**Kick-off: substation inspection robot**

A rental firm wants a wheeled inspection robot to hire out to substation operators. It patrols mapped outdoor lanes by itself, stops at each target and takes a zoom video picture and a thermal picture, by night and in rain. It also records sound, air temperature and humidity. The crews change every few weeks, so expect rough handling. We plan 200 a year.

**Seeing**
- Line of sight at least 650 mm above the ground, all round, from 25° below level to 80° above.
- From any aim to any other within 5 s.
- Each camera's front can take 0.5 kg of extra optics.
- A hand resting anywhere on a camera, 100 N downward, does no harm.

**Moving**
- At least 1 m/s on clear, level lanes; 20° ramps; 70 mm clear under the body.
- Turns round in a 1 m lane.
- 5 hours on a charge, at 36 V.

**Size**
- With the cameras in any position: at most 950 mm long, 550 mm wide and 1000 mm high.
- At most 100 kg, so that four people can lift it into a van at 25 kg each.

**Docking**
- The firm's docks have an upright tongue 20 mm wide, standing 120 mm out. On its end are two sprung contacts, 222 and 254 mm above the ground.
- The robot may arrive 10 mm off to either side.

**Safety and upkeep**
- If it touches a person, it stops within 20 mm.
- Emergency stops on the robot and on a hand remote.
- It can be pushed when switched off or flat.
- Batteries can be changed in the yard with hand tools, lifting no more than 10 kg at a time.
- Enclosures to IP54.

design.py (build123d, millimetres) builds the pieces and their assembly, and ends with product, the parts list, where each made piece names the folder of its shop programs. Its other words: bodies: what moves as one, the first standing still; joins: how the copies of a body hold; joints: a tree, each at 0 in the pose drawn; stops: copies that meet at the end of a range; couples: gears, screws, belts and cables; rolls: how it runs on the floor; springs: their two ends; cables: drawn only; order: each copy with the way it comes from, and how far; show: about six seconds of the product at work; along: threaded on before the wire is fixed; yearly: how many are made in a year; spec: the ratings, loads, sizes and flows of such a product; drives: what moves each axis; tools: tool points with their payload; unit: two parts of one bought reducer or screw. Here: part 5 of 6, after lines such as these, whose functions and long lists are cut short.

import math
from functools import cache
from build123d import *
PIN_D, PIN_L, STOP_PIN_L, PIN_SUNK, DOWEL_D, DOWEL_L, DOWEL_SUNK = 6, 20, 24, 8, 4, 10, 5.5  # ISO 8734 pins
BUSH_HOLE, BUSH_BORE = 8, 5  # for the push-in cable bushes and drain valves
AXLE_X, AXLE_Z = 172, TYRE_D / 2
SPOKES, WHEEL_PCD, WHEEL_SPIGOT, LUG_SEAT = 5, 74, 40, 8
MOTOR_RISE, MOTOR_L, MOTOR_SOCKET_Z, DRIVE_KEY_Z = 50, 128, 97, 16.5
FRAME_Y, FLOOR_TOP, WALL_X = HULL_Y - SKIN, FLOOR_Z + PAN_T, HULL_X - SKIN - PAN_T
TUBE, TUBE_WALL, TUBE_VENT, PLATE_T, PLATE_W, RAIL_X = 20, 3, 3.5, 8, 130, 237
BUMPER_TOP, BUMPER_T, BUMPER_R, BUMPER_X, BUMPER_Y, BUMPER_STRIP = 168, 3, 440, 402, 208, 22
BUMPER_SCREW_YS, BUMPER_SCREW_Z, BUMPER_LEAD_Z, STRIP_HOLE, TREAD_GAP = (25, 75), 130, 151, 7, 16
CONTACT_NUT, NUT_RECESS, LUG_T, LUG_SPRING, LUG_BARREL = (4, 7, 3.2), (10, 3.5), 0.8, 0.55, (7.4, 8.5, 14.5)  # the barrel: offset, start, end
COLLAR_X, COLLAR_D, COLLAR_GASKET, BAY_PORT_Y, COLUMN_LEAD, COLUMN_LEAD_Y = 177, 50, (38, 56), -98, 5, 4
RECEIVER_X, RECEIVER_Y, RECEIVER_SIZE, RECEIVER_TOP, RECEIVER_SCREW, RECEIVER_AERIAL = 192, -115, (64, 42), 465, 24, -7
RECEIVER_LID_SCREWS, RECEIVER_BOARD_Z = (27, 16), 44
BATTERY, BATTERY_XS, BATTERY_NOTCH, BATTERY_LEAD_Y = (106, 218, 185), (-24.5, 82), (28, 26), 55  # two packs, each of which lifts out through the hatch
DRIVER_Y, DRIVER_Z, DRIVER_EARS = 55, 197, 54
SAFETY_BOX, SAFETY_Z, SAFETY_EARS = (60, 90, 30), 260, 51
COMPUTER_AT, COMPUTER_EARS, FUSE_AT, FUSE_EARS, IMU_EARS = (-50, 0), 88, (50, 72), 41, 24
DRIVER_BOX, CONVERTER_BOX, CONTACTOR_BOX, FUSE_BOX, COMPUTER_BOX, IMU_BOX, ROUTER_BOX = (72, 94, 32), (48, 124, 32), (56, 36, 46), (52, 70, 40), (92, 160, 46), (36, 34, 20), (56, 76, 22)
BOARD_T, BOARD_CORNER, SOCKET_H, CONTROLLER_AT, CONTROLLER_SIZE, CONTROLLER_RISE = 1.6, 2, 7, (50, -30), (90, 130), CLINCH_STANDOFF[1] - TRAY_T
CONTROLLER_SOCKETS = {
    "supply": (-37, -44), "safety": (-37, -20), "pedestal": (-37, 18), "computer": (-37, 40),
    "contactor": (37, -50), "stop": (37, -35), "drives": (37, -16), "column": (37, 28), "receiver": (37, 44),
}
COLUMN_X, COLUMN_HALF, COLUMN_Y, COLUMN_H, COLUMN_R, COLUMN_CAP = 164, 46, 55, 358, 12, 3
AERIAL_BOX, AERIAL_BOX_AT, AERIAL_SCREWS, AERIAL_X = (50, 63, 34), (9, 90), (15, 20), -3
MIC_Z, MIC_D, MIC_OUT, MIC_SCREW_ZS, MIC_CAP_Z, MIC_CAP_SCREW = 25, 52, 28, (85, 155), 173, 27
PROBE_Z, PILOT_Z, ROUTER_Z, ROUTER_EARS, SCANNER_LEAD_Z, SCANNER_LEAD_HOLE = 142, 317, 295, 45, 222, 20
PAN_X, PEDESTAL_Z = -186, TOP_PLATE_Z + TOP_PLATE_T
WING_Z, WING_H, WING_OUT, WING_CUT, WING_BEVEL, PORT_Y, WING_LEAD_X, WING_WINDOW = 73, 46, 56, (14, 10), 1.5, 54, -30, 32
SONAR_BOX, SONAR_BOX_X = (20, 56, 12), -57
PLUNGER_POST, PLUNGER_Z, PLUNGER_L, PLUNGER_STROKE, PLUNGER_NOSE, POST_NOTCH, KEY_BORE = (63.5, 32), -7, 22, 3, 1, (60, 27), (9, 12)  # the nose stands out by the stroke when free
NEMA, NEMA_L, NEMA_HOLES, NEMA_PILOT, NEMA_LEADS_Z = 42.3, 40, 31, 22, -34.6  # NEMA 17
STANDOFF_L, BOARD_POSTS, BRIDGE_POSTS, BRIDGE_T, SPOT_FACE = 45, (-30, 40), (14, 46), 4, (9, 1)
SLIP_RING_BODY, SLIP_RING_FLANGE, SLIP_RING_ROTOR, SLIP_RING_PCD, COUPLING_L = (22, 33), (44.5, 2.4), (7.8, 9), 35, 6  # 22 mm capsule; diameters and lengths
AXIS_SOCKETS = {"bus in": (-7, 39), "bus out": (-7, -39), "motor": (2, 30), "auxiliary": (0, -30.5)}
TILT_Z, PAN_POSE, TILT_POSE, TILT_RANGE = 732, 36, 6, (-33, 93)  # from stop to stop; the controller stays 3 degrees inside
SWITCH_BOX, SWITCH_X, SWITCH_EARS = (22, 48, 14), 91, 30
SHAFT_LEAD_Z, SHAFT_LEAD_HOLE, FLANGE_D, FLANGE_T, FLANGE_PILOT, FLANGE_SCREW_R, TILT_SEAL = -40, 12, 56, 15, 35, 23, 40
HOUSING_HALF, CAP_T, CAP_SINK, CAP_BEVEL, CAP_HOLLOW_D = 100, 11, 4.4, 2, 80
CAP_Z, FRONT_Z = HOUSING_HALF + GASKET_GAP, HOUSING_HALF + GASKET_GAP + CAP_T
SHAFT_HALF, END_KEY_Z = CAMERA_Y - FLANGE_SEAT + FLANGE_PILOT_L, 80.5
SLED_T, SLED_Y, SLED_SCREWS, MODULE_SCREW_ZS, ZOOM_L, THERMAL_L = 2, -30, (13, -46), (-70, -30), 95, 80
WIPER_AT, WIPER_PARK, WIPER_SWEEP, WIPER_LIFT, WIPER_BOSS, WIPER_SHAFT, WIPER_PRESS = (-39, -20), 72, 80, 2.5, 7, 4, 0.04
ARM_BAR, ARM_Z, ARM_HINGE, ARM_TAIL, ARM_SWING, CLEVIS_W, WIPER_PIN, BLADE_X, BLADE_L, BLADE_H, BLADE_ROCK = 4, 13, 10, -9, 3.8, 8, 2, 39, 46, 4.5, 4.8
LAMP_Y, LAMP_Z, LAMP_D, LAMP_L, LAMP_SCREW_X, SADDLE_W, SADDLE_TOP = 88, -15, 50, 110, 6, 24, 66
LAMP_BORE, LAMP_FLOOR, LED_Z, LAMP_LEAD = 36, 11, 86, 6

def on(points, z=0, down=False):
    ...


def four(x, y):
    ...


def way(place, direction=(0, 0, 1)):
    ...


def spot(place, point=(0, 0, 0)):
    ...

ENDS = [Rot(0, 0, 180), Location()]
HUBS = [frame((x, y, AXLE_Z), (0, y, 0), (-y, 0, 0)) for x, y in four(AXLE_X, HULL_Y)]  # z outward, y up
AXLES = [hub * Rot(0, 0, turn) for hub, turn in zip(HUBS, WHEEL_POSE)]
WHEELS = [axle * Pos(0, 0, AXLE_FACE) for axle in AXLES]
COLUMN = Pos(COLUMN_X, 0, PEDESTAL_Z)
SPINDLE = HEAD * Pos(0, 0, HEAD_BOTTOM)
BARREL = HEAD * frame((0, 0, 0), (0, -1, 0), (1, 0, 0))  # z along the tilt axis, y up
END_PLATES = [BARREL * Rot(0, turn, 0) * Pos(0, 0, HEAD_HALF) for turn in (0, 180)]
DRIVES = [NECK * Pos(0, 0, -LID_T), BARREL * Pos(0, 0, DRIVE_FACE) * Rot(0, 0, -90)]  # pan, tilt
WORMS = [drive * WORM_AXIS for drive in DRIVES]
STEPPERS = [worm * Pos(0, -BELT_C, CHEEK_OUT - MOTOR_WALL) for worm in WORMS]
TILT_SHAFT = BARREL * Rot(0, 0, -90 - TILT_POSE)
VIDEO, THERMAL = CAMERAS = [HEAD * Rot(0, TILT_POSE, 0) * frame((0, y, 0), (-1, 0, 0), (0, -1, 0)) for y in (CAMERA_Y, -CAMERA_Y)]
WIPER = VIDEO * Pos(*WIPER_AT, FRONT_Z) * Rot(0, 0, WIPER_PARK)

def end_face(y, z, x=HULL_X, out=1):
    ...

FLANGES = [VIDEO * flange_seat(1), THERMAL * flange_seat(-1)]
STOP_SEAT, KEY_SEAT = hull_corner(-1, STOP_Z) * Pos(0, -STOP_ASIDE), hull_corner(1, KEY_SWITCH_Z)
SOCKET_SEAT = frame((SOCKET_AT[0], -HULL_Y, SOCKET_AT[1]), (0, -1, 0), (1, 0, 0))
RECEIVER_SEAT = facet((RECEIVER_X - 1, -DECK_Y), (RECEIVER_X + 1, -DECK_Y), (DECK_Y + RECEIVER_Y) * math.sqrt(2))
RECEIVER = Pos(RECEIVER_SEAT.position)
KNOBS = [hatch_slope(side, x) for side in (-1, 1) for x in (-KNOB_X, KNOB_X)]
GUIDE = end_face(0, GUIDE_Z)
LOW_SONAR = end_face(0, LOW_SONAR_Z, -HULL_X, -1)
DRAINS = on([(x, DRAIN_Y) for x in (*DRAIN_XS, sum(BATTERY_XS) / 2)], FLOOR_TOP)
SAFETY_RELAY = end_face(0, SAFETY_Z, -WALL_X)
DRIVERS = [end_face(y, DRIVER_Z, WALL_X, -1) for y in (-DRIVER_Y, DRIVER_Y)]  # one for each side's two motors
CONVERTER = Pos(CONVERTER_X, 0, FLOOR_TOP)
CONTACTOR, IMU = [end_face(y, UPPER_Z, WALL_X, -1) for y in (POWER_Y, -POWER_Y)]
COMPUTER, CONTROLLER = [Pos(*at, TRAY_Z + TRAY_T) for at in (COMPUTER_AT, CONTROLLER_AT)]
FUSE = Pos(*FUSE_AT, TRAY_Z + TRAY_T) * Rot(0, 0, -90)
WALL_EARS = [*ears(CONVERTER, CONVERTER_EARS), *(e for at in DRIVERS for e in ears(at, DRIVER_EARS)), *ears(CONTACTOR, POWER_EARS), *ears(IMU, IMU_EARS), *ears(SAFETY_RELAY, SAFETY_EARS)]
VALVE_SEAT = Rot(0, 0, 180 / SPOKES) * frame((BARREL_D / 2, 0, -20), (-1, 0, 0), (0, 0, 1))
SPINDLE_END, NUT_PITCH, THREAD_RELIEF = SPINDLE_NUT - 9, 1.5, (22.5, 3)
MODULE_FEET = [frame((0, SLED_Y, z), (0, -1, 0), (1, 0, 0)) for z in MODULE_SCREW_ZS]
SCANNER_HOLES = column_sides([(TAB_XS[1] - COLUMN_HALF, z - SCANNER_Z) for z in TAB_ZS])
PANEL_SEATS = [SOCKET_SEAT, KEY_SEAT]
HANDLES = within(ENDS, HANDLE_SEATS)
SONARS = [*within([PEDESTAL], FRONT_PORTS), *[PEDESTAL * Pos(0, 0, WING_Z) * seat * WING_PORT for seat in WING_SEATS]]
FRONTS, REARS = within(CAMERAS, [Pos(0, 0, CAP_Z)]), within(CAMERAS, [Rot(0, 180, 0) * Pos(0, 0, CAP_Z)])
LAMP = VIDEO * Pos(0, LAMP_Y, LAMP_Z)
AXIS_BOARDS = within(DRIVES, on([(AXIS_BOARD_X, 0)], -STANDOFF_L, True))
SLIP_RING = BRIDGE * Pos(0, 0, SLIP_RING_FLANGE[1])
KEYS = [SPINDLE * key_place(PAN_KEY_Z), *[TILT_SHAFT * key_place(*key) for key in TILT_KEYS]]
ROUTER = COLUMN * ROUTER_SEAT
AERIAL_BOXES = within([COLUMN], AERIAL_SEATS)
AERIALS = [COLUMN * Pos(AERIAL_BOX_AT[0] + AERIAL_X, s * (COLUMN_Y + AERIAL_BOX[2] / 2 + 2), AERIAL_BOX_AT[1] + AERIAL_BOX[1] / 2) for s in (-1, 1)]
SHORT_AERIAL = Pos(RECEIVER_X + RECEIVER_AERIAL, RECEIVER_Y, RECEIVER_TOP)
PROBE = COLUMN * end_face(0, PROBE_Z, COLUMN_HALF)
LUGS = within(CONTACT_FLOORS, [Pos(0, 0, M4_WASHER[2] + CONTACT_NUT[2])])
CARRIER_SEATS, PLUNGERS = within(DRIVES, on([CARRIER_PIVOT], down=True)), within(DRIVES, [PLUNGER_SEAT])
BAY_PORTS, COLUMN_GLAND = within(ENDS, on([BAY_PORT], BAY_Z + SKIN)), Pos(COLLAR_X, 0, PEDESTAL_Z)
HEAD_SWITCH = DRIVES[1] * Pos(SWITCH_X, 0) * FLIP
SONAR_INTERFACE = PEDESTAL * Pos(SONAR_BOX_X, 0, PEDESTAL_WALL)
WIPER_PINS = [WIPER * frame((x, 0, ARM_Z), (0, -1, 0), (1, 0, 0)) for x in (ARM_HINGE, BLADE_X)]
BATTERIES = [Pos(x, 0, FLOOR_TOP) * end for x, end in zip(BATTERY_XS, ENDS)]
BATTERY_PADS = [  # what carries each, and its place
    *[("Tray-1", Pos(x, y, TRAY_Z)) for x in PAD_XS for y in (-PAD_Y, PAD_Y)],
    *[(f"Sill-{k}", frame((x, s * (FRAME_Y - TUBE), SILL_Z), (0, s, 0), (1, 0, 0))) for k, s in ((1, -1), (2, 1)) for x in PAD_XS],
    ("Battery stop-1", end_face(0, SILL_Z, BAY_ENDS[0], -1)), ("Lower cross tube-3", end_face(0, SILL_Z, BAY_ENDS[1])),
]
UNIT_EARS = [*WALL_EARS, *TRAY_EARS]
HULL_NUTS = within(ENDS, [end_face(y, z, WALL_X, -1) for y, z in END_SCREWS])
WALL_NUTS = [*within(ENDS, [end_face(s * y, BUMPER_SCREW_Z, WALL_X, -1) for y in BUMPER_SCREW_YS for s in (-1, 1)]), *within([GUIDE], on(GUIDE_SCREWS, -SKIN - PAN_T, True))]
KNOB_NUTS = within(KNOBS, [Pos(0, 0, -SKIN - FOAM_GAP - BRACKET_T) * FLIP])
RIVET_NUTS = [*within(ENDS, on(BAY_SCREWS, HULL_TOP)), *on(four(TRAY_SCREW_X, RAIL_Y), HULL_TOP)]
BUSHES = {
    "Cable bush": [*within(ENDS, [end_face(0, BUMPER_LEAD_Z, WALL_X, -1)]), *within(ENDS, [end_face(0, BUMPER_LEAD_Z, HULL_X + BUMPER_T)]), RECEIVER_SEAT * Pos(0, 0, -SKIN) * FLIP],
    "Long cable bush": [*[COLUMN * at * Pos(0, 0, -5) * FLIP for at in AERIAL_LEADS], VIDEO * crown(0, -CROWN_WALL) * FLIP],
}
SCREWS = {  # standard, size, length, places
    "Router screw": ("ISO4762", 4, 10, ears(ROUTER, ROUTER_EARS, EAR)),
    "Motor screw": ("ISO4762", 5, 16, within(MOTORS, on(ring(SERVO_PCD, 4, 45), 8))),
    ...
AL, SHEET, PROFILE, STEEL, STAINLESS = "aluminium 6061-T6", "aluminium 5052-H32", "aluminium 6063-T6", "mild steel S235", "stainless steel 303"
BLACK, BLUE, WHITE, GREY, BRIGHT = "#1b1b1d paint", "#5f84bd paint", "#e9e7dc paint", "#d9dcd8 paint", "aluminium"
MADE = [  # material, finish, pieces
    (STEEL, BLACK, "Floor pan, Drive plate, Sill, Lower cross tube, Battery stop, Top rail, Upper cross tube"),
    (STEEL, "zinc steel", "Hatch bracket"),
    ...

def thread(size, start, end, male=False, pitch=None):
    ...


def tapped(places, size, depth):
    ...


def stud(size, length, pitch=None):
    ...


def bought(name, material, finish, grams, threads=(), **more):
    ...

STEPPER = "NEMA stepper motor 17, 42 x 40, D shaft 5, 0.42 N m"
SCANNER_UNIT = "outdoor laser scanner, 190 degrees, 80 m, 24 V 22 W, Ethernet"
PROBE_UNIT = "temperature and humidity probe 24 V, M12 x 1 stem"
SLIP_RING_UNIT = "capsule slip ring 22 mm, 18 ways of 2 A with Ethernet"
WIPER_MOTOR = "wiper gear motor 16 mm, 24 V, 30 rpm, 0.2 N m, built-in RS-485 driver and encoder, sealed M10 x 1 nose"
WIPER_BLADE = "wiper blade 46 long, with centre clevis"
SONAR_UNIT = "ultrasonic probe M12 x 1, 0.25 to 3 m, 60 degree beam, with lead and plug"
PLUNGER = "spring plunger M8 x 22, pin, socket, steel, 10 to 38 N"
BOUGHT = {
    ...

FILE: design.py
    "Plunger body": bought(PLUNGER, "mild steel", "blackened steel", 5.38, stud(8, PLUNGER_L)),
    "Plunger pin": bought(PLUNGER, "hardened steel", "hardened steel", 0.53),
    **{name: bought(f"hardened dowel pin {d} m6 x {length}, steel, ISO 8734", "hardened steel, 60 HRC", "ground steel", grams)
       for name, d, length, grams in (("Plunger post", PIN_D, PIN_L, 4.4), ("Tilt pin", PIN_D, PIN_L, 4.4), ("Tilt stop", PIN_D, STOP_PIN_L, 5.3), ("Head dowel", DOWEL_D, DOWEL_L, 1))},
    "Wiper pin": {"bought": f"ISO2338 {WIPER_PIN}x{CLEVIS_W}", "material": "stainless steel 304", "finish": "stainless steel"},
    "Gasket stop": bought("shim ring 4 x 8 x 1, DIN 988", "stainless steel 304", "stainless steel", 0.3),
    "Tilt wave washer": bought("wave spring washer for bearing 6204, 46.6 x 39.2 x 0.6, 90 N", "spring steel", "bright steel", 2.35, flexible=True),
    "Rotor coupling": bought("silicone sleeve 7.5 x 14.5, 6 long", "silicone", "white rubber", 0.8),
    **{name: bought(f"push-in cable bush for an 8 mm hole, bore 5, walls to {wall}", "rubber EPDM", "black rubber", 0.3) for name, wall in zip(BUSHES, (4, 6.5))},
    "Head grommet": bought("push-in cable bush for a 24 mm hole, bore 14", "rubber EPDM", "black rubber", 2),
    "Contact nut": {"bought": "ISO4032 M4", "material": "brass", "finish": "nickel"},
    "Contact washer": {"bought": "ISO7089 M4"},
    "Lug washer": {"bought": "DIN137 M4"},
    "Contact lug": bought("right-angle ring terminal M4, 1.5 to 2.5 mm2", "copper", "tin", 1.2),
    "Guide washer": {"bought": "ISO7089 M6", "material": "stainless steel 304", "finish": "stainless steel"},
    "Aerial nut": {"bought": "ISO4035 M8"},
    "Receiver screw": {"bought": "TAPPING 3.5x13"},
    "Receiver lid screw": {"bought": "TAPPING 2.9x9.5", "material": "stainless steel 304", "finish": "stainless steel"},
    "Lock nut": bought("bearing lock nut KM5, M25 x 1.5, self-locking", "steel C45", "steel", 28, [thread(25, (0, 0, 0), (0, 0, 7), pitch=NUT_PITCH)]),
    "Long standoff": bought(f"hexagon standoff M3 x {STANDOFF_L}, male-female", "brass", "nickel", 9, [*stud(3, 6), *tapped([Pos(0, 0, STANDOFF_L)], 3, 7)]),
    "Star knob": bought("star knob 32, M6x12 stud, DIN 6336", "pa6", "black plastic", 15, stud(6, 12)),
    "Handle": bought("bow handle, 76 centres, counterbored for M4", "stainless steel 304", "#dcdee0 paint", 75),
    "Handle nut": {"bought": "ISO10511 M4", "material": "stainless steel 304", "finish": "stainless steel"},
    "Remote receiver": bought("radio receiver for the hand remote, 5 V", "FR4", "green plastic", 8),
    "Short aerial": bought("whip aerial 433 MHz, M8 stud", "stainless steel 304", "stainless steel", 25, stud(8, 12)),
    "Aerial": bought("whip aerial 2.4 GHz, M8 stud", "stainless steel 304", "stainless steel", 40, stud(8, 6)),
    "Microphone": bought("outdoor microphone and speaker 24 V 5 W", "aluminium", BLACK, 350, tapped([end_face(0, z, 0) for z in MIC_SCREW_ZS], 4, 8)),
    "Pilot lamp": bought("pilot lamp 8 mm, LED 24 V", "PC", "white plastic", 4, stud(8, 10, 0.75)),
    "Scanner body": bought(SCANNER_UNIT, "aluminium", "#d6d7cf paint", 1500, tapped(SCANNER_HOLES, 4, 9)),
    "Scanner hood": bought(SCANNER_UNIT, "PC", "black plastic", 400),
    "Weather probe base": bought(PROBE_UNIT, "ASA", "black plastic", 40, stud(12, 10, 1)),

    "Weather probe cap": bought(PROBE_UNIT, "ASA", "white plastic", 15),
    "Sonar": bought(SONAR_UNIT, "stainless steel 304", "#b9b49a paint", 15, stud(12, 18, 1)),
    "Low sonar": bought(f"{SONAR_UNIT}, black", "stainless steel 304", BLACK, 15, stud(12, 18, 1)),
    "Slip ring stator": bought(SLIP_RING_UNIT, "PC", "black plastic", 22),
    "Slip ring rotor": bought(SLIP_RING_UNIT, "PC", "black plastic", 8),
    "Stepper caps": bought(STEPPER, "die-cast aluminium", "aluminium", 53.2, tapped(on(four(NEMA_HOLES / 2, NEMA_HOLES / 2)), 3, 4.5)),
    "Stepper stator": bought(STEPPER, "laminated steel", "black paint", 222.6),
    "Stepper leads": bought(STEPPER, "copper wire in pvc", "red plastic", 0.23),
    "Stepper shaft": bought(STEPPER, STAINLESS, "ground steel", 4.1),
    "Worm pulley": bought("timing pulley GT2, 40 teeth, 6 mm belt, bore 8", AL, "aluminium", 15, [thread(4, (4, 0, 3.5), (9, 0, 3.5))]),
    "Stepper pulley": bought("timing pulley GT2, 20 teeth, 6 mm belt, bore 5", AL, "aluminium", 6, [thread(3, (2.5, 0, 3.5), (8, 0, 3.5))]),
    "Belt": bought("timing belt round-tooth 2 mm, 6 wide, endless, 158 long, 79 teeth", "rubber", "black rubber", 1.2, flexible=True),
    "Home switch": bought("slotted optical switch ITR9608-F, 5 mm gap", "PC", "black plastic", 1),
    "Video window": bought("coated glass window 70 x 3", "glass", "clear", 29),
    "Germanium window": bought("coated germanium window 42 x 2", "glass", "#3a3f47 paint", 15),
    "Lamp glass": bought("glass disc 44 x 3", "glass", "clear", 11),
    "Zoom camera": bought("30x zoom camera module 1080p, 24 V 5 W", "steel", "black paint", 300, tapped(MODULE_FEET, 3, 6)),
    "Thermal camera": bought("thermal imaging module with focusing lens, 24 V 4 W", "aluminium", "black paint", 380, tapped(MODULE_FEET, 3, 6)),
    "Heater": bought("self-limiting PTC heater pad 24 V 5 W with thermostat", "silicone", "orange rubber", 4),
    "Wiper motor": bought(WIPER_MOTOR, "steel", "stainless steel", 40, [thread(10, (0, 0, 1.5), (0, 0, -CAP_T), True, 1)]),
    "Wiper shaft": bought(WIPER_MOTOR, STAINLESS, "stainless steel", 4),
    "Wiper blade": bought(WIPER_BLADE, "rubber EPDM", "black rubber", 0.7),
    "Blade holder": bought(WIPER_BLADE, "acetal (POM)", "black plastic", 1.1),
    "LED module": bought("triple LED spot module 40 mm, 24 V 3 W, with driver and enable input", "aluminium", "dark grey paint", 35),
    **{name: {"bought": f"{standard} M{size}x{length}", "material": "stainless steel 304", "finish": "stainless steel"} for name, (standard, size, length, _) in SCREWS.items()},
}
BOUGHT["Contact screw"].update(material="brass", finish="nickel")  # it carries the charging current


def each(names, *numbers):
    """Copies of the pieces in a list such as "Axle, Wheel"."""
    return [f"{name}-{k}" for name in names.split(", ") for k in numbers or (1,)]


def run(k, count):
    """The numbers of the k-th set of count copies."""
    return range((k - 1) * count + 1, k * count + 1)


def put(copies, direction=None, travel=60):
    return {"put": copies, **({"from": list(direction), "travel": travel} if direction else {})}


def driven(name, numbers=None):
    """A step for each direction in which screws of this name go in."""
    _, _, length, places = SCREWS[name]
    ways = {}
    for k in numbers or range(1, len(places) + 1):
        ways.setdefault(tuple(way(places[k - 1])), []).append(f"{name}-{k}")
    return [put(copies, direction, length + 12) for direction, copies in ways.items()]


def bushes(name, *numbers):
    return [put(each(name, k), way(BUSHES[name][k - 1]), 15) for k in numbers]


def group(name, steps, direction, travel):
    return [{"group": name, "steps": steps}, put(["@" + name], direction, travel)]


UP, DOWN, BACK = (0, 0, 1), (0, 0, -1), (0, 0, -1)
FOUR, TWO = (1, 2, 3, 4), (1, 2)
WHEEL_NAMES = ("near head wheel", "far head wheel", "near column wheel", "far column wheel")


def wheel_drive_steps(k):
    """Motor and reducer go in through the hatch and between the cross tubes, so that they can be changed with the deck in place."""
    steps = [put(each("Reducer case, Reducer output, Reducer input", k)), put(each("Drive key", k), way(AXLES[k - 1], (-1, 0, 0)), 10), put(each("Servo stator, Servo rotor", k), UP, 40), *driven("Motor screw", run(k, 4))]
    path = [way(HUBS[k - 1], (0, 0, -45)), [0, 0, -6], [-HUBS[k - 1].position.X, 0, 0], [0, 0, 260]]
    return [{"group": f"drive {k}", "steps": steps}, {"put": [f"@drive {k}"], "path": path}, *driven("Reducer screw", run(k, 4))]


def hub_steps(k):
    out = way(HUBS[k - 1])
    bearings = [put(each("Hub bearing outer, Hub bearing inner", n), out) for n in run(k, 2)]
    hub = [put(each("Hub housing", k)), bearings[0], put(each("Hub spacer, Axle spacer", k), out), bearings[1], put(each("Hub circlip", k), out), put(each("Hub seal", k), out), put(each("Axle", k), out), put(each("Axle circlip", k), way(HUBS[k - 1], BACK), 15)]
    return [*group(f"hub {k}", hub, out, 50), *driven("Hub screw", run(k, 4))]


def wheel_steps(k):
    out = way(HUBS[k - 1])
    wheel = [put(each("Wheel", k)), put(each("Valve", k), way(WHEELS[k - 1] * VALVE_SEAT, BACK), 40), put(each("Tyre", k), way(HUBS[k - 1], BACK), 80), put(each("Hub cap", k), out, 15)]
    return [*group(f"wheel {k}", wheel, out, 70), *driven("Wheel bolt", run(k, SPOKES))]


def worm_wheel_steps(k):
    return [put(each("Worm wheel", k)), put(each("Home vane", k), way(DRIVES[k - 1], BACK), 15), *driven("Vane screw", run(k, 2))]


def worm_drive_steps(k):
    """The carrier is built on the bench and slid into mesh; the plunger is screwed forward once its post is in, the carrier is clamped, and the motor follows."""
    along, back, away = way(WORMS[k - 1]), way(WORMS[k - 1], BACK), way(DRIVES[k - 1], BACK)
    worm = [put(each("Worm", k)), put(each("Tail bearing outer, Tail bearing inner", k), back, 12), put(each("Thrust bearing outer, Thrust bearing inner", k), along, 30), put(each("Worm clip", k), way(WORMS[k - 1], (-1, 0, 0)), 12)]
    outward = way(PLUNGERS[k - 1])
    carrier = [put(each("Worm carrier", k)), put(each("Plunger body, Plunger pin", k), outward, 35), *group(f"worm {k}", worm, along, 90), put(each("Bearing retainer", k), along, 25), *driven("Retainer screw", run(k, 2)), put(each("Worm pulley", k), along, 20), *driven("Worm set screw", [k])]
    board = [put(each("Axis board", k)), put(each("Home switch", k), way(DRIVES[k - 1]), 10)]
    return [
        *group(f"carrier {k}", carrier, outward, 60), put(each("Carrier washer", k), away, 40), put(each("Carrier screw", k), away, 50), put(each("Plunger post", k), away, 100),
        put(each("Clamp washer", *run(k, 2)), away, 40), put(each("Clamp screw", *run(k, 2)), away, 50),
        put(each("Stepper caps, Stepper stator, Stepper leads, Stepper shaft", k), back, 90), *driven("Stepper screw", run(k, 4)), put(each("Stepper pulley", k), along, 20), *driven("Stepper set screw", [k]), {"put": each("Belt", k), "in_place": "wound"},
        put(each("Long standoff", *run(k, 2)), away, 20),
        # The board comes in from the side, clear of the shaft's far bearing
        {"group": f"board {k}", "steps": board}, {"put": [f"@board {k}"], "path": [way(DRIVES[k - 1], move) for move in ((0, 0, -25), (-60, 0, 0))]}, *driven("Board screw", run(k, 2)),
    ]


def end_plate_steps(k):
    """It slides over its bearing's outer ring, with a sleeve on the shaft's key seat for the seal. Grease holds the wave washer meanwhile."""
    inward = way(END_PLATES[k - 1], BACK)
    return [put(each("End plate", k)), put(each("Tilt seal", k), inward, 30), put(each("Tilt stop", 1, 2) if k == 1 else each("Tilt wave washer"), inward, 25),
            put(each("Head gasket", k), inward, 20), put(each("Gasket stop", *run(k, 6)), inward, 20)]


def camera_steps(k):
    """The leads hang out of the tilt shaft. The housing goes over them, and they are plugged in before the rear cap shuts it."""
    kind, place = ("Video", "Thermal")[k - 1], CAMERAS[k - 1]
    ahead, behind, above, below = way(place), way(place, BACK), way(place, (0, 1, 0)), way(place, (0, -1, 0))
    sled = [put(each("Camera sled", k)), put(each(("Zoom camera", "Thermal camera")[k - 1]), above, 20), *driven("Module screw", run(k, 2)), put(each("Heater", k), below, 25)]
    if kind == "Video":
        across = way(WIPER_PINS[0])
        wiper = [put(each("Wiper hub")), put(each("Wiper spring"), ahead, 10), put(each("Wiper arm"), ahead, 10), put(each("Wiper blade, Blade holder"), behind, 10), put(each("Wiper pin", 1, 2), across, 10)]
        window = [put(each("Video window"), ahead, 10), put(each("Wiper motor, Wiper shaft"), behind, 30), *group("wiper", wiper, ahead, 15), *driven("Wiper set screw")]
        lamp = [put(each("Lamp body")), put(each("LED module"), ahead, 30), put(each("Lamp glass"), ahead, 10), put(each("Lamp saddle"), behind, 90), *driven("Lamp screw")]
        top = [*group("lamp", lamp, above, 20), *driven("Saddle screw")]
    else:
        window, top = [put(each("Thermal bezel"), ahead, 12), put(each("Germanium window"), ahead, 10)], driven("Shield screw")
    front = [put(each(f"{kind} front")), *window, *group(f"sled {k}", sled, behind, 70), *driven("Sled screw", run(k, 2)), put(each("Housing gasket", k), behind, 110)]
    flange = [put(each("Tilt flange", k)), put(each("Flange O-ring, Seat O-ring", k), way(FLANGES[k - 1], BACK), 10)]
    steps = [
        put(each(f"{kind} housing")), *(bushes("Long cable bush", 3) if kind == "Video" else []), *group(f"flange {k}", flange, way(FLANGES[k - 1]), 15), *driven("Flange screw", run(k, 4)),
        *group(f"front {k}", front, ahead, 110), *driven("Cap screw", run(k, 4)), put(each(f"{kind} shield"), above, 80), *top,
    ]
    rear = [put(each("Housing gasket", k + 2), behind, 10), put(each("Rear cap", k), behind, 15), *driven("Cap screw", run(k + 2, 4)), *driven("Purge screw", run(k, 2))]
    return [put(each("Key", k + 2), above, 120), *group(f"camera {k}", steps, way(FLANGES[k - 1], BACK), 30), *driven("Flange set screw", [k]), *rear]


def hood_steps(k):
    steps = [put(each(("Head hood", "Column hood")[k - 1])), put(each("Hood roof", k), UP, 10), put(each("Hood rib", *run(k, 2)), DOWN, 80), *[put(each("Handle", n), way(HANDLES[n - 1]), 15) for n in run(k, 2)], *driven("Handle screw", run(k, 4))]
    steps += [put(each("Handle nut", *run(n, 2)), way(HANDLES[n - 1], BACK), 12) for n in run(k, 2)]
    if k == 2:
        box = [put(each("Receiver box")), put(each("Remote receiver"), DOWN, 90), put(each("Receiver lid"), UP, 10), put(each("Receiver lid screw", *FOUR), UP, 20), put(each("Short aerial"), UP, 20), put(each("Aerial nut"), DOWN, 90)]
        steps += [*bushes("Cable bush", 5), *group("receiver", box, way(RECEIVER_SEAT), 20), put(each("Receiver screw", 1, 2), way(RECEIVER_SEAT, BACK), 25)]
    bay = [put(each("Bay cover", k)), put(each("Bay wall, Bay collar", k), UP, 10), put(each("Hatch end gasket", k), way(ENDS[k - 1], (-1, 0, 0)), 10)]
    bay += [put(each(("Breather", "Receiver gland, Receiver gland seal, Receiver gland dome")[k - 1]), UP, 20), put(each(("Breather nut", "Gland nut")[k - 1]), DOWN, 15)]
    return [put(each("Bay gasket", k), UP, 20), *group(f"bay {k}", bay, UP, 20), *driven("Bay screw", run(k, 6)), put(each("Post", *run(k, 4)), UP, 80), *group(f"hood {k}", steps, UP, 90)]


def panel_steps(copies, k):
    return [put(copies, way(PANEL_SEATS[k - 1]), 35), put(each("Panel nut", k), way(PANEL_SEATS[k - 1], BACK), 30)]


STOP_STEPS = [put(each("Stop button body, Stop button head"), way(STOP_SEAT), 20), *[put(each(name), way(STOP_SEAT, BACK), 20) for name in ("Stop button nut", "Stop button contacts")]]
COLUMN_STEPS = [
    put(each("Column spine")), *bushes("Long cable bush", 1, 2), put(each("Column plate"), DOWN, 10), *driven("Column screw"), put(each("Collar gasket", 2), DOWN, 10),
    put(each("Column gland, Column gland seal"), UP, 20), put(each("Router"), (-1, 0, 0), 100), *driven("Router screw"),
    *group("column cover", [put(each("Column cover")), put(each("Microphone"), (-1, 0, 0), 10), put(each("Microphone cap"), UP, 10), *driven("Microphone screw"), put(each("Pilot lamp"), (-1, 0, 0), 25)], (-1, 0, 0), 60),
    *driven("Cover screw"), *driven("Blanking screw"), put(each("Column cap"), UP, 10), *driven("Column cap screw"), put(each("Weather probe base, Weather probe cap"), (1, 0, 0), 20),
    put(each("Scanner body, Scanner hood"), (1, 0, 0), 20), put(each("Scanner tab", 1, 2), (0, -1, 0), 10), put(each("Scanner tab", 3, 4), (0, 1, 0), 10), *driven("Tab screw"),
    *[put(each("Aerial box", k), way(AERIAL_BOXES[k - 1]), 10) for k in TWO], *driven("Aerial box screw"), put(each("Aerial", 1, 2), UP, 20),
]
PEDESTAL_STEPS = [
    put(each("Pedestal tube")), put(each("Pedestal floor"), DOWN, 10), put(each("Sensor wing", 1), (0, 1, 0), 10), put(each("Sensor wing", 2), (0, -1, 0), 10), put(each("Sonar interface"), UP, 130),
    *[put(each("Sonar", k), way(SONARS[k - 1]), 25) for k in FOUR],
]
TILT_SHAFT_STEPS = [
    put(each("Tilt shaft")), put(each("Key", 2), way(KEYS[1]), 10), *group("tilt wheel", [*worm_wheel_steps(2), put(each("Tilt pin"), way(BARREL), 25)], way(BARREL), 80),
    # Both bearings are pressed home on the bare shaft, with a tube on their inner rings
    *[put(each("Shaft bearing outer, Shaft bearing inner", k + 2), way(END_PLATES[k - 1]), 50) for k in TWO],
]
# The cameras' leads are laid in the shaft and plugged to the board and the switch on the bench
TILT_DRIVE_STEPS = [*end_plate_steps(1), *group("tilt shaft", TILT_SHAFT_STEPS, way(BARREL, BACK), 50), *worm_drive_steps(2), put(each("Ethernet switch"), way(HEAD_SWITCH), 30), *driven("Switch screw")]
HEAD_STEPS = [
    put(each("Head barrel")), *[put(each("Head dowel", *run(k, 2)), way(END_PLATES[k - 1]), 12) for k in TWO], put(each("Name plate"), way(BARREL, (-1, 0, 0)), 25), put(each("Pan spindle"), DOWN, 10), *driven("Spindle screw"),
    {"put": each("Head grommet"), "path": [[0, 0, 10], way(BARREL, (0, 0, 90))]},
    *group("tilt drive", TILT_DRIVE_STEPS, way(BARREL), 170), *driven("End plate screw", run(1, 6)),
]
SLIP_RING_STEPS = [put(each("Slip ring bridge")), put(each("Slip ring stator, Slip ring rotor"), UP, 40), *driven("Slip ring screw"), put(each("Rotor coupling"), UP, 10)]
NECK_STEPS = [
    put(each("Pedestal lid")), put(each("Neck"), UP, 20), *driven("Neck bolt"), put(each("Shaft bearing outer, Shaft bearing inner", 1), UP), put(each("Neck spacer, Spindle spacer"), UP),
    put(each("Shaft bearing outer, Shaft bearing inner", 2), UP), put(each("Neck circlip"), UP, 20), put(each("Neck seal"), UP, 15), *group("head", HEAD_STEPS, UP, 110),
    put(each("Pan sleeve"), DOWN), put(each("Key", 1), way(KEYS[0]), 110), *group("pan wheel", worm_wheel_steps(1), DOWN, 40), put(each("Lock nut"), DOWN, 15), put(each("Long standoff", 5, 6), DOWN, 20),
    *group("slip ring", SLIP_RING_STEPS, DOWN, 80), *driven("Bridge screw"), *worm_drive_steps(1), put(each("Lid gasket"), DOWN, 120),
    # The slip ring's leads come up through the spindle, and are plugged in through the head's open side
    *group("idle side", end_plate_steps(2), way(BARREL, BACK), 50), *driven("End plate screw", run(2, 6)),
]
TRAY_STUDS = range(len(WALL_EARS) + 1, len(UNIT_EARS) + 1)
TRAY_STEPS = [
    put(each("Tray")), put([*each("Unit stud", *TRAY_STUDS), *each("Short standoff", *run(1, 6))], DOWN, 15), put(each("Battery pad", *FOUR), DOWN, 10),
    put(each("Computer, Fuse box"), UP, 80), put(each("Unit nut", *TRAY_STUDS), UP, 80), *group("controller", [put(each("Controller board")), put(each("Release switch"), UP, 10)], UP, 80), *driven("Board screw", range(5, 11)),
]


def contact_steps(k):
    outward, inward = way(GUIDE), way(GUIDE, BACK)
    contact = [put(each("Charging contact", k)), *driven("Contact screw", [k]), put(each("Contact nut", k), inward, 35)]
    behind = [f"Contact washer-{k}", f"Contact nut-{k + 2}", f"Contact lug-{k}", f"Lug washer-{k}", f"Contact nut-{k + 4}"]
    return [*group(f"contact {k}", contact, outward, 60), *[put([copy], inward, 25) for copy in behind]]


GUIDE_STEPS = [put(each("Charging guide")), *contact_steps(1), *contact_steps(2), put(each("Guide washer", 1, 2), (1, 0, 0), 40)]


def bumper_steps(k):
    out = way(ENDS[k - 1], (1, 0, 0))
    return [*group(f"bumper {k}", [put(each("Bumper plate", k)), put(each("Bumper strip", k), DOWN, 10), *bushes("Cable bush", 2 + k), put(each("Safety edge, Edge rail", k), out, 20)], out, 40), *driven("Bumper screw", run(k, 4))]


def wall_unit_steps(copy, place, *nuts):
    """A unit slides in from the side, and onto its studs."""
    inward = way(place)
    return [{"put": [copy], "path": [[12 * v for v in inward], [0, math.copysign(220, place.position.Y), 0]]}, put(each("Unit nut", *nuts), inward, 12)]


def bracket_steps(k):
    return group(f"bracket {k}", [put(each("Hatch bracket", k)), put(each("Knob nut", *run(k, 2)), way(KNOB_NUTS[2 * k - 1]), 10), put(each("Hatch side gasket", k), way(KNOBS[2 * k - 1]), 10)], UP, 50)


def through_hatch(copy, lift, along=0):
    """From the near side, under the microphone, and down into the hull."""
    return {"put": [copy], "path": [*([[along, 0, 0]] if along else []), [0, 0, lift], [0, -400, 0]]}


WALL_UNITS = [*zip(each("Servo driver", 1, 2), DRIVERS), ("Contactor-1", CONTACTOR), ("Inertial unit-1", IMU), ("Safety relay-1", SAFETY_RELAY)]
ORDER = [
    put(each("Floor pan")), *[put([f"Unit stud-{k}"], way(at, BACK), 15) for k, at in enumerate(WALL_EARS, 1)],
    *[put([f"{name}-{k}"], way(at), 10) for name, places in (("Wall nut", WALL_NUTS), ("Hull nut", HULL_NUTS)) for k, at in enumerate(places, 1)],
    put(each("Drive plate", *FOUR), UP, 260), put(each("Lower cross tube", *FOUR), UP, 260), put(each("Sill", 1, 2), UP, 260), put(each("Battery stop"), UP, 260), put(each("Top rail", 1, 2), UP, 30), put(each("Upper cross tube", *FOUR), UP, 30),
    put(each("Weld nut", *run(1, 8)), DOWN, 10), put(each("Rivet nut", *run(1, len(RIVET_NUTS))), UP, 20), *bushes("Cable bush", 1, 2),
    put(each("Corner seal", *FOUR), UP, 20), put(each("Drain valve", *run(1, len(DRAINS))), UP, 20), put(each("Battery pad", *range(5, len(BATTERY_PADS) + 1)), UP, 30),
    *[{"put": [copy], "path": [[0, 0, 12], [0, side * 220, 0]]} for copy, side in (("Converter-1", 1), ("Unit nut-1", -1), ("Unit nut-2", 1))],
    *[step for k, (copy, place) in enumerate(WALL_UNITS, 2) for step in wall_unit_steps(copy, place, *run(k, 2))],
    *[step for k in FOUR for step in (*wheel_drive_steps(k), *hub_steps(k))],
    *group("near hull", [put(each("Near hull")), *STOP_STEPS, *panel_steps(each("Charging socket"), 1)], (0, -1, 0), 220),
    *group("far hull", [put(each("Far hull")), *panel_steps(each("Key switch"), 2), put(each("Switch plate"), way(KEY_SEAT), 10)], (0, 1, 0), 220),
    *driven("Hull screw"), put(each("Low sonar"), way(LOW_SONAR), 25), put(each("Rail gasket", 1, 2), UP, 10),
    *[step for k in FOUR for step in wheel_steps(k)], *bumper_steps(1), *bumper_steps(2), *group("charging guide", GUIDE_STEPS, (1, 0, 0), 20), *driven("Guide screw"),
    *hood_steps(1), *hood_steps(2), *group("pedestal plate", [put(each("Pedestal plate")), put(each("Collar gasket"), DOWN, 10)], UP, 20), *group("column", COLUMN_STEPS, UP, 20), *driven("Post screw"),
    # The pan unit is plugged in over the pedestal, before it is lowered; its three leads have 130 mm of slack for that
    *group("pedestal", PEDESTAL_STEPS, UP, 20), *driven("Pedestal screw"), *group("pan unit", NECK_STEPS, UP, 130), *driven("Lid screw"),
    put(each("Pedestal cover"), (1, 0, 0), 20), *driven("Back screw"), *camera_steps(1), *camera_steps(2),
    # Batteries and tray go in last, the way they are changed
    through_hatch("Battery-2", 255, BATTERY_XS[0] - BATTERY_XS[1]), through_hatch("Battery-1", 255), {"group": "tray", "steps": TRAY_STEPS}, through_hatch("@tray", 75),
    *bracket_steps(1), *bracket_steps(2), put(each("Tray screw", *FOUR), UP, 130), through_hatch("Hatch-1", 50), *[put(each("Star knob", k), way(KNOBS[k - 1]), 25) for k in FOUR],
]


def worm_drive_fixed(k):
    fixed = each("Worm carrier, Carrier screw, Carrier washer, Plunger body, Plunger pin, Plunger post, Thrust bearing outer, Tail bearing outer, Bearing retainer, Stepper caps, Stepper stator, Stepper leads, Belt, Axis board, Home switch", k)
    return [*fixed, *each("Clamp screw, Clamp washer, Retainer screw, Long standoff, Board screw", *run(k, 2)), *each("Stepper screw", *run(k, 4))]


BODIES = {
    "chassis": each("Floor pan"),
    **{name: [*each("Axle, Axle spacer, Axle circlip, Reducer output, Drive key, Wheel, Tyre, Valve, Hub cap", k), *each("Hub bearing inner", *run(k, 2)), *each("Wheel bolt", *run(k, SPOKES))] for k, name in enumerate(WHEEL_NAMES, 1)},
    **{f"{name} rotor": each("Servo rotor, Reducer input", k) for k, name in enumerate(WHEEL_NAMES, 1)},
    "head": [
        *each("Pan spindle, Spindle spacer, Pan sleeve, Lock nut, Slip ring rotor, Rotor coupling, Key, Worm wheel, Home vane, Head barrel"), *each("Shaft bearing inner, Vane screw, Head gasket, End plate, Tilt seal", 1, 2),
        *each("Shaft bearing outer", 3, 4), *each("Spindle screw, Head dowel", *FOUR), *each("End plate screw, Gasket stop", *run(1, 12)), *worm_drive_fixed(2),
        *each("Tilt wave washer, Name plate, Ethernet switch, Head grommet"), *each("Tilt stop, Switch screw", 1, 2),
    ],
    "cameras": [
        *each("Tilt shaft, Tilt pin, Video housing, Thermal housing, Video front, Thermal front, Video window, Thermal bezel, Germanium window, Zoom camera, Thermal camera, Wiper motor"),
        *each("Video shield, Thermal shield, Lamp saddle, Lamp body, LED module, Lamp glass"), *each("Long cable bush", 3), *each("Worm wheel, Home vane", 2), *each("Key", 2, 3, 4), *each("Shaft bearing inner, Vane screw", 3, 4),
        *each("Tilt flange, Flange O-ring, Seat O-ring, Rear cap, Camera sled, Heater, Flange set screw, Shield screw, Saddle screw, Lamp screw", 1, 2), *each("Housing gasket, Sled screw, Module screw, Purge screw", *FOUR), *each("Flange screw", *run(1, 8)), *each("Cap screw", *run(1, 16)),
    ],
    "wiper": each("Wiper shaft, Wiper hub, Wiper set screw, Wiper spring, Wiper pin"),
    "wiper arm": each("Wiper arm"),
    "wiper blade": [*each("Wiper blade, Blade holder"), "Wiper pin-2"],
    **{f"{axis} worm": each("Worm, Thrust bearing inner, Tail bearing inner, Worm clip, Worm pulley, Worm set screw", k) for k, axis in enumerate(("pan", "tilt"), 1)},
    **{f"{axis} rotor": each("Stepper shaft, Stepper pulley, Stepper set screw", k) for k, axis in enumerate(("pan", "tilt"), 1)},
}


def joined(how, *pairs):
    return [[a, b, how] for a, b in pairs]


JOINS = [
    # MAG fillets in the frame; TIG on the aluminium
    *joined("weld", *[("Floor pan-1", copy) for copy in (*each("Drive plate, Lower cross tube", *FOUR), *each("Sill", 1, 2), "Battery stop-1")], *[(f"Drive plate-{k}", f"Top rail-{2 - k % 2}") for k in FOUR]),
    *joined("weld", *[(f"Upper cross tube-{k}", f"Top rail-{n}") for k in FOUR for n in TWO], *[each(names, k) for k in TWO for names in ("Bumper plate, Bumper strip", "Bay cover, Bay wall", "Bay cover, Bay collar")]),
    *joined("weld", *[(f"{end} hood-1", copy) for k, end in ((1, "Head"), (2, "Column")) for copy in (f"Hood roof-{k}", *each("Hood rib", *run(k, 2)))], *[(f"Hood roof-{k}", f"Hood rib-{n}") for k in TWO for n in run(k, 2)]),
    *joined("weld", *[(f"Weld nut-{n}", f"Upper cross tube-{k}") for k in FOUR for n in run(k, 2)]),
    *joined("weld", *[("Pedestal tube-1", copy) for copy in ("Pedestal floor-1", *each("Sensor wing", 1, 2))]),
    *joined("press", *[(copy, "Floor pan-1") for copy in (*each("Wall nut", *run(1, 10)), *each("Hull nut", *run(1, 8)), *each("Unit stud", *run(1, len(WALL_EARS))))]),
    *joined("press", *[(copy, "Tray-1") for copy in (*each("Unit stud", *TRAY_STUDS), *each("Short standoff", *run(1, 6)))], *[(f"Knob nut-{n}", f"Hatch bracket-{k}") for k in TWO for n in run(k, 2)]),
    *joined("stake", *[(f"Rivet nut-{k}", "Floor pan-1" if abs(at.position.X) > RAIL_X else f"Top rail-{1 + (at.position.Y > 0)}") for k, at in enumerate(RIVET_NUTS, 1)]),
    # A rubber bush holds by its lip
    *joined("press", *zip(each("Cable bush", *run(1, 5)), [*each("Floor pan, Floor pan"), *each("Bumper plate", 1, 2), *each("Column hood")])),
    *joined("press", *zip(each("Long cable bush", 1, 2, 3), each("Column spine, Column spine, Video housing")), each("Head grommet, Head barrel"), *[(copy, "Floor pan-1") for copy in each("Drain valve", *run(1, len(DRAINS)))]),
    # Outer rings behind a circlip or a retainer are a push fit; a tyre holds by its beads and its air, and a valve by its tube
    *joined("press", *[(f"Hub bearing {part}-{n}", f"{seat}-{k}") for k in FOUR for n in run(k, 2) for part, seat in (("outer", "Hub housing"), ("inner", "Axle"))]),
    *joined("press", *[each(names, k) for k in FOUR for names in ("Hub seal, Hub housing", "Hub cap, Wheel", "Tyre, Wheel", "Valve, Wheel")]),
    *joined("press", *[(f"Shaft bearing {part}-{k}", seat) for k in TWO for part, seat in (("outer", "Neck-1"), ("inner", "Pan spindle-1"))], each("Neck seal, Neck"), each("Slip ring rotor, Rotor coupling"), each("Rotor coupling, Pan spindle")),
    *joined("press", *[(f"Shaft bearing inner-{k}", "Tilt shaft-1") for k in (3, 4)], *[each("Tilt seal, End plate", k) for k in TWO]),
    *joined("press", each("Plunger post, Pedestal lid"), *[(copy, "End plate-1") for copy in ("Plunger post-2", *each("Tilt stop", 1, 2))], ("Tilt pin-1", "Worm wheel-2")),
    *joined("press", *[(f"Head dowel-{k}", "Head barrel-1") for k in FOUR], each("Wiper pin, Wiper hub"), ("Wiper pin-2", "Blade holder-1")),
    *joined("press", *[each(f"{name} bearing {part}, {seat}", k) for k in TWO for name in ("Thrust", "Tail") for part, seat in (("outer", "Worm carrier"), ("inner", "Worm"))]),
    *joined("glue", *[each(f"{part}, Bumper strip", k) for k in TWO for part in ("Safety edge", "Edge rail")], *[(f"Battery pad-{k}", carrier) for k, (carrier, _) in enumerate(BATTERY_PADS, 1)], *[each("Heater, Camera sled", k) for k in TWO], each("Remote receiver, Receiver box")),
    *joined("glue", *[each(names) for names in ("Video window, Video front", "Thermal bezel, Thermal front", "Germanium window, Thermal bezel", "LED module, Lamp body", "Lamp glass, Lamp body", "Name plate, Head barrel", "Sonar interface, Pedestal floor")]),
    *joined("glue", *[(f"Corner seal-{k}", "Floor pan-1") for k in FOUR], *[each(names, k) for k in TWO for names in ("Hatch end gasket, Bay cover", "Hatch side gasket, Hatch bracket", "Rail gasket, Top rail")]),
    *joined("glue", *zip(each("Collar gasket", 1, 2), each("Pedestal plate, Column plate")), each("Switch plate, Far hull")),
    *joined("solder", *[each("Home switch, Axis board", k) for k in TWO], each("Release switch, Controller board")),
]


def hinge(name, parent, child, place, axis=None, **more):
    return {"name": name, "type": "hinge", "on": parent, "moves": child, "at": spot(place), "axis": axis or way(place), **more}


def cable(d, points, body="chassis", turning=(), finish="black rubber"):
    """A sheathed lead with all its cores, bent round its corners at 3.3 diameters; the turning points ride on the cameras."""
    corners = [(body, Vector(*p)) for p in points] + [("cameras", Vector(*p)) for p in turning]
    ways = [(b - a).normalized() for (_, a), (_, b) in zip(corners, corners[1:])]
    stations = [(*corners[0], ways[0])]
    for (carrier, corner), a, b in zip(corners[1:], ways, ways[1:]):
        reach = 3.3 * d * math.tan(math.radians(a.get_angle(b)) / 2)
        stations += [(carrier, corner - a * reach, a), (carrier, corner + b * reach, b)]
    stations.append((*corners[-1], ways[-1]))
    return {"d": d, "finish": finish, "through": [[carrier, [round(v, 2) for v in at], [round(v, 4) for v in heading]] for carrier, at, heading in stations]}


def twin(section, points, across):
    """A red and a black core of this many mm2, side by side."""
    shift = Vector(across).normalized() * (CORE[section] / 2 + 0.05)
    return [cable(CORE[section], [tuple(Vector(*p) + shift * side) for p in points], finish=finish) for side, finish in POLES]


def via(place, *points):
    return [spot(place, p) for p in points]


def plug(place, box, x, out, y=0):
    """Straight out of a bought unit's socket."""
    return via(place, *[(x, box[1] / 2 - 10 + y, box[2] + 6 + z) for z in (0, out)])


def battery_lead(k, out, y=0):
    return via(BATTERIES[k], *[(BATTERY[0] / 2 - BATTERY_NOTCH[0] + 6, BATTERY_LEAD_Y + y, BATTERY[2] - BATTERY_NOTCH[1] + z) for z in (0, out)])


def fuse_plug(y, out):
    return via(FUSE, *[(17, y, FUSE_BOX[2] + 6 + z) for z in (0, out)])


def fuse_outlet(y, z, out):
    """The terminals in the end that faces the column."""
    return [(FUSE_AT[0] + FUSE_BOX[1] / 2 + x, y, z) for x in (0, out)]


def controller(socket, out):
    return via(CONTROLLER, *[(*CONTROLLER_SOCKETS[socket], CONTROLLER_RISE + BOARD_T + SOCKET_H + z) for z in (0, out)])


def axis_board(k, socket, out, x=0):
    return via(AXIS_BOARDS[k] * Pos(x, 0), *[(*AXIS_SOCKETS[socket], BOARD_T + SOCKET_H + z) for z in (0, out)])


def back(points):
    return points[::-1]


def driver(y, out):
    return [(WALL_X - DRIVER_BOX[2] - 6 - x, y, DRIVER_Z + DRIVER_BOX[1] / 2 - 10) for x in (0, out)]


def motor(end, side, out):
    """Out of the motor's socket, toward the column end."""
    return [(end * AXLE_X + 12 + x, side * 92, AXLE_Z + MOTOR_RISE + MOTOR_SOCKET_Z) for x in (0, out)]


def sonar_plug(y, out):
    return via(SONAR_INTERFACE, *[(0, y, SONAR_BOX[2] + z) for z in (0, out)])


def stepper(k, out):
    return via(STEPPERS[k], *[(x, -NEMA / 2 - 6, NEMA_LEADS_Z) for x in (math.copysign(2.5, out), out)])


def into_shaft(x, y, toward):
    """Through the tilt shaft's cross hole and along its bore."""
    return via(TILT_SHAFT, (38, y, SHAFT_LEAD_Z + x), (0, y, SHAFT_LEAD_Z + x), (0, y, toward * (SHAFT_HALF + 15)))


def from_slip_ring(x, y):
    return [spot(SLIP_RING * Rot(0, 0, PAN_POSE), (x, y, SLIP_RING_ROTOR[1])), spot(SPINDLE, (x, y, 22))]


# Electrics
# A sheathed cable carries both poles of its load, and single cores run in pairs. Each ends in a keyed plug, and has slack to reach it. Plugs and cable ties aren't drawn
# The crimps of the boards' plugs take up to 1.25 mm2 (JST VH) and 0.33 mm2 (JST XH and PH).
# 36 V: each pack > 6 mm2 > its plug and 40 A fuse in the fuse box under the hatch > isolator. From there:
#   63 A fuse > 10 mm2 > contactor (100 A) > 10 mm2 > two servo drivers, each with its own 40 A fuse. The four motors take 48 A together, and 72 A for seconds;
#     a motor's lead has three cores of 2.5 mm2 (18 A peak), with the brake's and the encoder's in one sheath;
#   10 A fuse > 1.5 mm2 > key switch > converter (7.5 A);
#   10 A fuse < 1.5 mm2 < charging contacts and charging socket (8 A). A diode keeps the bare contacts dead, and the packs' management ends the charge.
# Each pack reports its charge, current and temperature to a serial port of the computer, which so knows when to dock and that the dock has made contact.
# 24 V, 10 A, 1.25 mm2, from the converter to the controller board, which passes it on, each branch behind its own fuse and with the RS-485 bus, in 0.33 mm2, to:
#   the computer (1.3 A, 2 A fuse), which feeds and reads the inertial unit;
#   the router in the column (1.5 A, 2 A fuse), which feeds and reads scanner, microphone, weather probe, pilot lamp and both aerials;
#   the pan board (1.3 A, 2 A fuse): home switch, and the sonar interface, which reads the five probes onto the bus; then through the slip ring (2 A a way) to
#   the tilt board: home switch, lamp and the wiper motor's bus; and to the Ethernet switch, which feeds both cameras, and they their heaters.
# 24 V, 0.13 A, 2 A fuse: the safety relay. It watches both edges and the stop contact of the hand remote's receiver, on two channels and without the processor.
# 24 V, 1.4 A, 2 A fuse > stop button's first contact > the safety relay's two contacts > run relay > the contactor's coil and the drivers' enable; and behind
#   the brake relay too: the four brakes, which open only once the servos hold. Each link alone cuts the drives and lets the brakes fall in.
#   Until they bite, the drivers brake the motors, so that the robot can't gather speed on a slope and pitch over its locked wheels: as the enable drops they
#   short the windings, chopping at 18 A into their own resistors, and run on from their capacitors for 0.15 s. Once dead, they leave the windings open.
#   The safety relay closes again only if the contactor's mirror contact shows that it has dropped. Run and brake relay hang on a watchdog, and fall out when
#   the processor stops pulsing; it reads back every link, and proves each at the start of a patrol.
# 24 V, 1.5 A, 2 A fuse, behind the stop button's second contact: both stepper drivers (1 A a phase) and the wiper motor, on cores and slip ring ways of their own.
# The release switch under the hatch drops the contactor and opens the brakes for pushing; with dead packs, any 24 V battery on the supply socket feeds it.
# 5 V, 0.5 A, on each board: processor and bus transceiver; the controller's also feeds the hand remote's receiver.
# Ethernet: computer > router, and computer > slip ring > switch in the head > both cameras.
GREY_LEAD, DATA = "grey rubber", "blue rubber"
POLES = [(-1, "red rubber"), (1, "black rubber")]
CORE, MOTOR_LEAD = {1.25: 3, 1.5: 3, 6: 5.5, 10: 6.5}, 10  # diameters: single cores by their mm2, and a motor's lead
PAN, TILT = DRIVES
CABLES = [
    # Power
    *twin(6, [*battery_lead(0, 18.5), (-110, -BATTERY_LEAD_Y, 270.5), (-103.5, -BATTERY_LEAD_Y, 335), (-103.5, -BATTERY_LEAD_Y, 377), (-70, -BATTERY_LEAD_Y, 377), (-2, 55, 377), *back(fuse_plug(-19, 46))], (-0.35, 1, 0)),
    *twin(6, [*battery_lead(1, 40), (99, 55, 330), (99, 55, 368), *back(fuse_plug(11, 37))], (0, 1, 0)),
    *twin(10, [*fuse_outlet(84, 304, 17), (134, 104, 309), (208, 104, 309), *back(plug(CONTACTOR, CONTACTOR_BOX, -15, 23))], UP),
    *twin(10, [*plug(CONTACTOR, CONTACTOR_BOX, -1, 29), *back(driver(50, 43))], (0, 1, 0)),
    *twin(10, [*plug(CONTACTOR, CONTACTOR_BOX, 13, 23), *back(driver(-50, 37))], (0, 3, -4)),
    *[cable(MOTOR_LEAD, [*driver(s * 64, 35), *back(motor(1, s, 38))], finish="orange rubber") for s in (-1, 1)],
    *[cable(MOTOR_LEAD, [*driver(s * 75, 22), (205, s * 117, 246), (-95, s * 117, 246), *back(motor(-1, s, 20))], finish="orange rubber") for s in (-1, 1)],
    *[cable(CORE[1.5], [*via(lug, *[(LUG_BARREL[0], 0, LUG_BARREL[2] + out) for out in (0, 80)]), (150, 20, z), (134, 20, z), *back(fuse_outlet(70, z, 42))], finish=pole) for lug, z, (_, pole) in zip(LUGS, (314, 318), POLES)],
    *twin(1.5, [*via(SOCKET_SEAT, (7, 0, -14), (105, 0, -14)), (126, -112, 285), (126, 70, 285), *back(fuse_outlet(70, 303, 20))], UP),
    cable(CORE[1.5], [*fuse_outlet(90, 319, 17), (134, 114, 318), (235, 114, 318), *via(KEY_SEAT, (37, 0, -24), (7, 0, -24))], finish="red rubber"),

    cable(CORE[1.5], [*via(KEY_SEAT, (-7, 0, -24), (-100, 0, -24)), *back(plug(CONVERTER, CONVERTER_BOX, -10, 30, 3))], finish="red rubber"),
    cable(CORE[1.5], [*fuse_outlet(94, 319, 15), (133, 119, 318), (248, 119, 318), (248, 104, 181), *back(plug(CONVERTER, CONVERTER_BOX, -14, 30, 3))]),
    *twin(1.25, [*plug(CONVERTER, CONVERTER_BOX, -12, 34, -3), (215, -18, 170), (146, -18, 180), (138, -18, 293), (108, -100, 296), (90, -100, 328), *back(controller("supply", 30))], (1, -1, 1)),
    # Signals in the hull
    cable(5, [*controller("drives", 23), (120, -50, 316), (127, -104, 297), (150, -112, 316), (212, -106, 316), (206, -36, 270), *back(driver(-36, 52))], finish=GREY_LEAD),
    cable(5, [*driver(-30.5, 18), *back(driver(30.5, 18))], finish=GREY_LEAD),
    cable(5, [*controller("stop", 23), (113, -78, 316), (126, -116, 306), (150, -116, 268), (222, -112, 268), *via(STOP_SEAT, (4.4, 32, -31), (4.4, 6.7, -31))], finish="yellow rubber"),
    cable(3.5, [*controller("contactor", 30), (104, -30, 330), (116, -16, 312), (222, -14, 314), (226, 30, 314), *back(plug(CONTACTOR, CONTACTOR_BOX, 7, 12, 5))], finish=GREY_LEAD),
    cable(7, [*controller("safety", 42), (-103, -26, 345), (-104, -17, 295), *back(plug(SAFETY_RELAY, SAFETY_BOX, -14, 60))], finish="yellow rubber"),
    cable(BUSH_BORE, [*plug(SAFETY_RELAY, SAFETY_BOX, 0, 22), (-237, 0, BUMPER_LEAD_Z), (-BUMPER_X, 0, BUMPER_LEAD_Z)]),
    cable(BUSH_BORE, [*plug(SAFETY_RELAY, SAFETY_BOX, 14, 34), (-222, 117, 205), (214, 117, 205), (214, 0, BUMPER_LEAD_Z), (BUMPER_X, 0, BUMPER_LEAD_Z)]),
    cable(5, [*controller("computer", 56), *back(plug(COMPUTER, COMPUTER_BOX, 14, 22))], finish=GREY_LEAD),
    cable(3, [*plug(COMPUTER, COMPUTER_BOX, 22, 13), (10, 36, 348), (96, 30, 340), (112, 0, 316), (205, 0, 320), (240, -50, 316), *back(plug(IMU, IMU_BOX, 0, 16))], finish=GREY_LEAD),
    cable(3, [*battery_lead(0, 14, -10), (-103, -40, 266), (-103, 60, 290), (-103, 68, 352), *back(plug(COMPUTER, COMPUTER_BOX, -30, 15))], finish=GREY_LEAD),
    cable(3, [*battery_lead(1, 40, -10), (96, 42, 344), (10, 42, 344), *back(plug(COMPUTER, COMPUTER_BOX, 29, 12))], finish=GREY_LEAD),
    # Column
    *[cable(COLUMN_LEAD, [*start, (102, y, 360), (103, y, 296), *via(COLUMN_GLAND, (0, y, -134), (0, y, 42)), *via(COLUMN, (-6, 2 * y, 80)), *back(plug(ROUTER, ROUTER_BOX, -2 * y, 22))], finish=finish)
      for start, y, finish in ((plug(COMPUTER, COMPUTER_BOX, 0, 30), COLUMN_LEAD_Y, DATA), ([*controller("column", 16), (46, -7, 360)], -COLUMN_LEAD_Y, GREY_LEAD))],
    cable(6, [*plug(ROUTER, ROUTER_BOX, 0, 32), *via(COLUMN, (-18, 0, SCANNER_LEAD_Z), (COLUMN_HALF, 0, SCANNER_LEAD_Z))], finish=DATA),
    *[cable(3, [*plug(ROUTER, ROUTER_BOX, -17 * s, 14), *via(COLUMN, (7, s * 32, 200), (7, s * 32, AERIAL_BOX_AT[1])), *via(aerial, (1, 0, -AERIAL_BOX[1] / 2), (0, 0, -6))]) for s, aerial in zip((-1, 1), AERIALS)],
    cable(4, [*plug(ROUTER, ROUTER_BOX, 12, 16, -4), *via(PROBE, (-12, 0, -48), (0, 0, -30), (0, 0, -10))], finish=GREY_LEAD),
    cable(4, [*plug(ROUTER, ROUTER_BOX, -12, 16, -4), *via(COLUMN, (-14, 15, 200), (-20, 0, sum(MIC_SCREW_ZS) / 2), (-COLUMN_HALF, 0, sum(MIC_SCREW_ZS) / 2))], finish=GREY_LEAD),
    *[cable(1.5, [*plug(ROUTER, ROUTER_BOX, 4 - y, 20, 4), *via(COLUMN, (-20, y, PILOT_Z), (16 - COLUMN_HALF, y, PILOT_Z))], finish=pole) for y, pole in POLES],
    cable(BUSH_BORE, [*controller("receiver", 24), (139, 12, 307), (139, BAY_PORT_Y, 310), *via(BAY_PORTS[1], (0, 0, -27), (0, 0, 33)), spot(RECEIVER_SEAT, (0, 0, 14)), *via(RECEIVER, (10, -12, RECEIVER_BOARD_Z), (14, 11, RECEIVER_BOARD_Z))], finish=GREY_LEAD),
    cable(2, [*via(RECEIVER, (2, 14.5, 40), (RECEIVER_AERIAL, 12, 40), (RECEIVER_AERIAL, 0, 44)), spot(SHORT_AERIAL, (0, 0, -12))]),
    # Pedestal
    cable(5.5, [*controller("pedestal", 48), (-102, -8, 352), (-103, -8, 298), (PAN_X, -8, 298), *via(PAN, (0, -8, -98)), *back(axis_board(0, "bus in", 24))], finish=GREY_LEAD),
    cable(5, [*plug(COMPUTER, COMPUTER_BOX, -24, 22), (-102, 4, 359), (-103, 2, 298), (PAN_X + 4, 2, 298), spot(SLIP_RING, (4, 2, -SLIP_RING_BODY[1]))], finish=DATA),
    cable(3, [*axis_board(0, "bus out", 38), *via(SLIP_RING, (-4, 3, -50), (-4, 3, -SLIP_RING_BODY[1]))], finish=GREY_LEAD),
    cable(3, [*axis_board(0, "motor", 16), *via(PAN, (14, -30, -84)), *back(stepper(0, 20))]),
    cable(4, [*axis_board(0, "auxiliary", 16), *back(sonar_plug(0, 16))], finish=GREY_LEAD),
    *[cable(3, [*via(sonar, (0, 0, -18), (0, 0, -30), (0, -26, -30)), *back(sonar_plug(s * 14, 16))], finish=GREY_LEAD) for sonar, s in zip(SONARS, (-1, 1))],
    *[cable(3, [*via(sonar, (0, 0, -18), (0, 0, -38.7)), *via(PAN, (WING_LEAD_X, s * 54, -39), (WING_LEAD_X, s * 54, -80), (-52, s * 52, -80)), *back(sonar_plug(s * 23, 13))], finish=GREY_LEAD) for sonar, s in zip(SONARS[2:], (1, -1))],
    cable(3, [*via(LOW_SONAR, (0, 0, -18), (0, 0, -34)), (-225, 12, 190), (PAN_X, 11, 230), *via(PAN, (0, 11, -83)), *back(sonar_plug(7, 13))], finish=GREY_LEAD),
    # Head; the camera leads hang in a loop round the tilt shaft
    cable(3, [*from_slip_ring(-3, 0), *via(TILT, (72, -39, -72)), *back(axis_board(1, "bus in", 18))], "head", finish=GREY_LEAD),
    cable(3, [*axis_board(1, "motor", 30), *via(TILT, (72, -24, -86)), *back(stepper(1, -26))], "head"),
    cable(5, [*from_slip_ring(2, 0), *back(plug(HEAD_SWITCH, SWITCH_BOX, 0, 10, -3))], "head", finish=DATA),
    *[cable(4, [*plug(HEAD_SWITCH, SWITCH_BOX, -1.6 * y, 20, 3), *via(TILT, (88 - 1.6 * y, -30, -100 - y), (20, -62, -100 - y))], "head", [*into_shaft(-y, 0, -side), *via(camera, (side * 29, 0, -40), (0, 0, -40), (0, 0, CAP_Z - length))], DATA)
      for camera, side, y, length in ((VIDEO, 1, 2.5, ZOOM_L), (THERMAL, -1, -2.5, THERMAL_L))],
    cable(4, [*axis_board(1, "auxiliary", 46, -3), *via(TILT, (-45, -45, -100), (15, -54, -100))], "head", [*into_shaft(0, 3.5, -1), *via(VIDEO, (29, -16, -28), (WIPER_AT[0], WIPER_AT[1], -28)), spot(WIPER, (0, 0, -CAP_T - 48))], GREY_LEAD),
    *[cable(1.5, [*axis_board(1, "auxiliary", 50, 5 + 1.25 * x), *via(TILT, (-40, -40, x - 104), (15, -48, x - 104))], "head", [*into_shaft(x, -4, -1), *via(VIDEO, (20, 30, x - 4), (0, 38, x)), *via(LAMP, (0, 0, x - LAMP_Z), (0, x, LED_Z))], pole)
      for x, pole in POLES],
    *[cable(1.5, via(front * Pos(x, 0), (10, -22, -length), (10, -22, -length - 14), (10, -40, -length - 14), (10, -40, -84), (10, -33, -72), (10, -33, -63)), "cameras", finish=pole)
      for front, length in zip(FRONTS, (ZOOM_L, THERMAL_L)) for x, pole in POLES],
]

product = {
    "name": "Wheeled substation inspection robot",
    "yearly": 200,
    "pieces": {**{name: {"folder": name.lower().replace(" ", "_"), "material": material, "finish": finish} for material, finish, names in MADE for name in names.split(", ")}, **BOUGHT},
    "bodies": BODIES,
    "joins": JOINS,
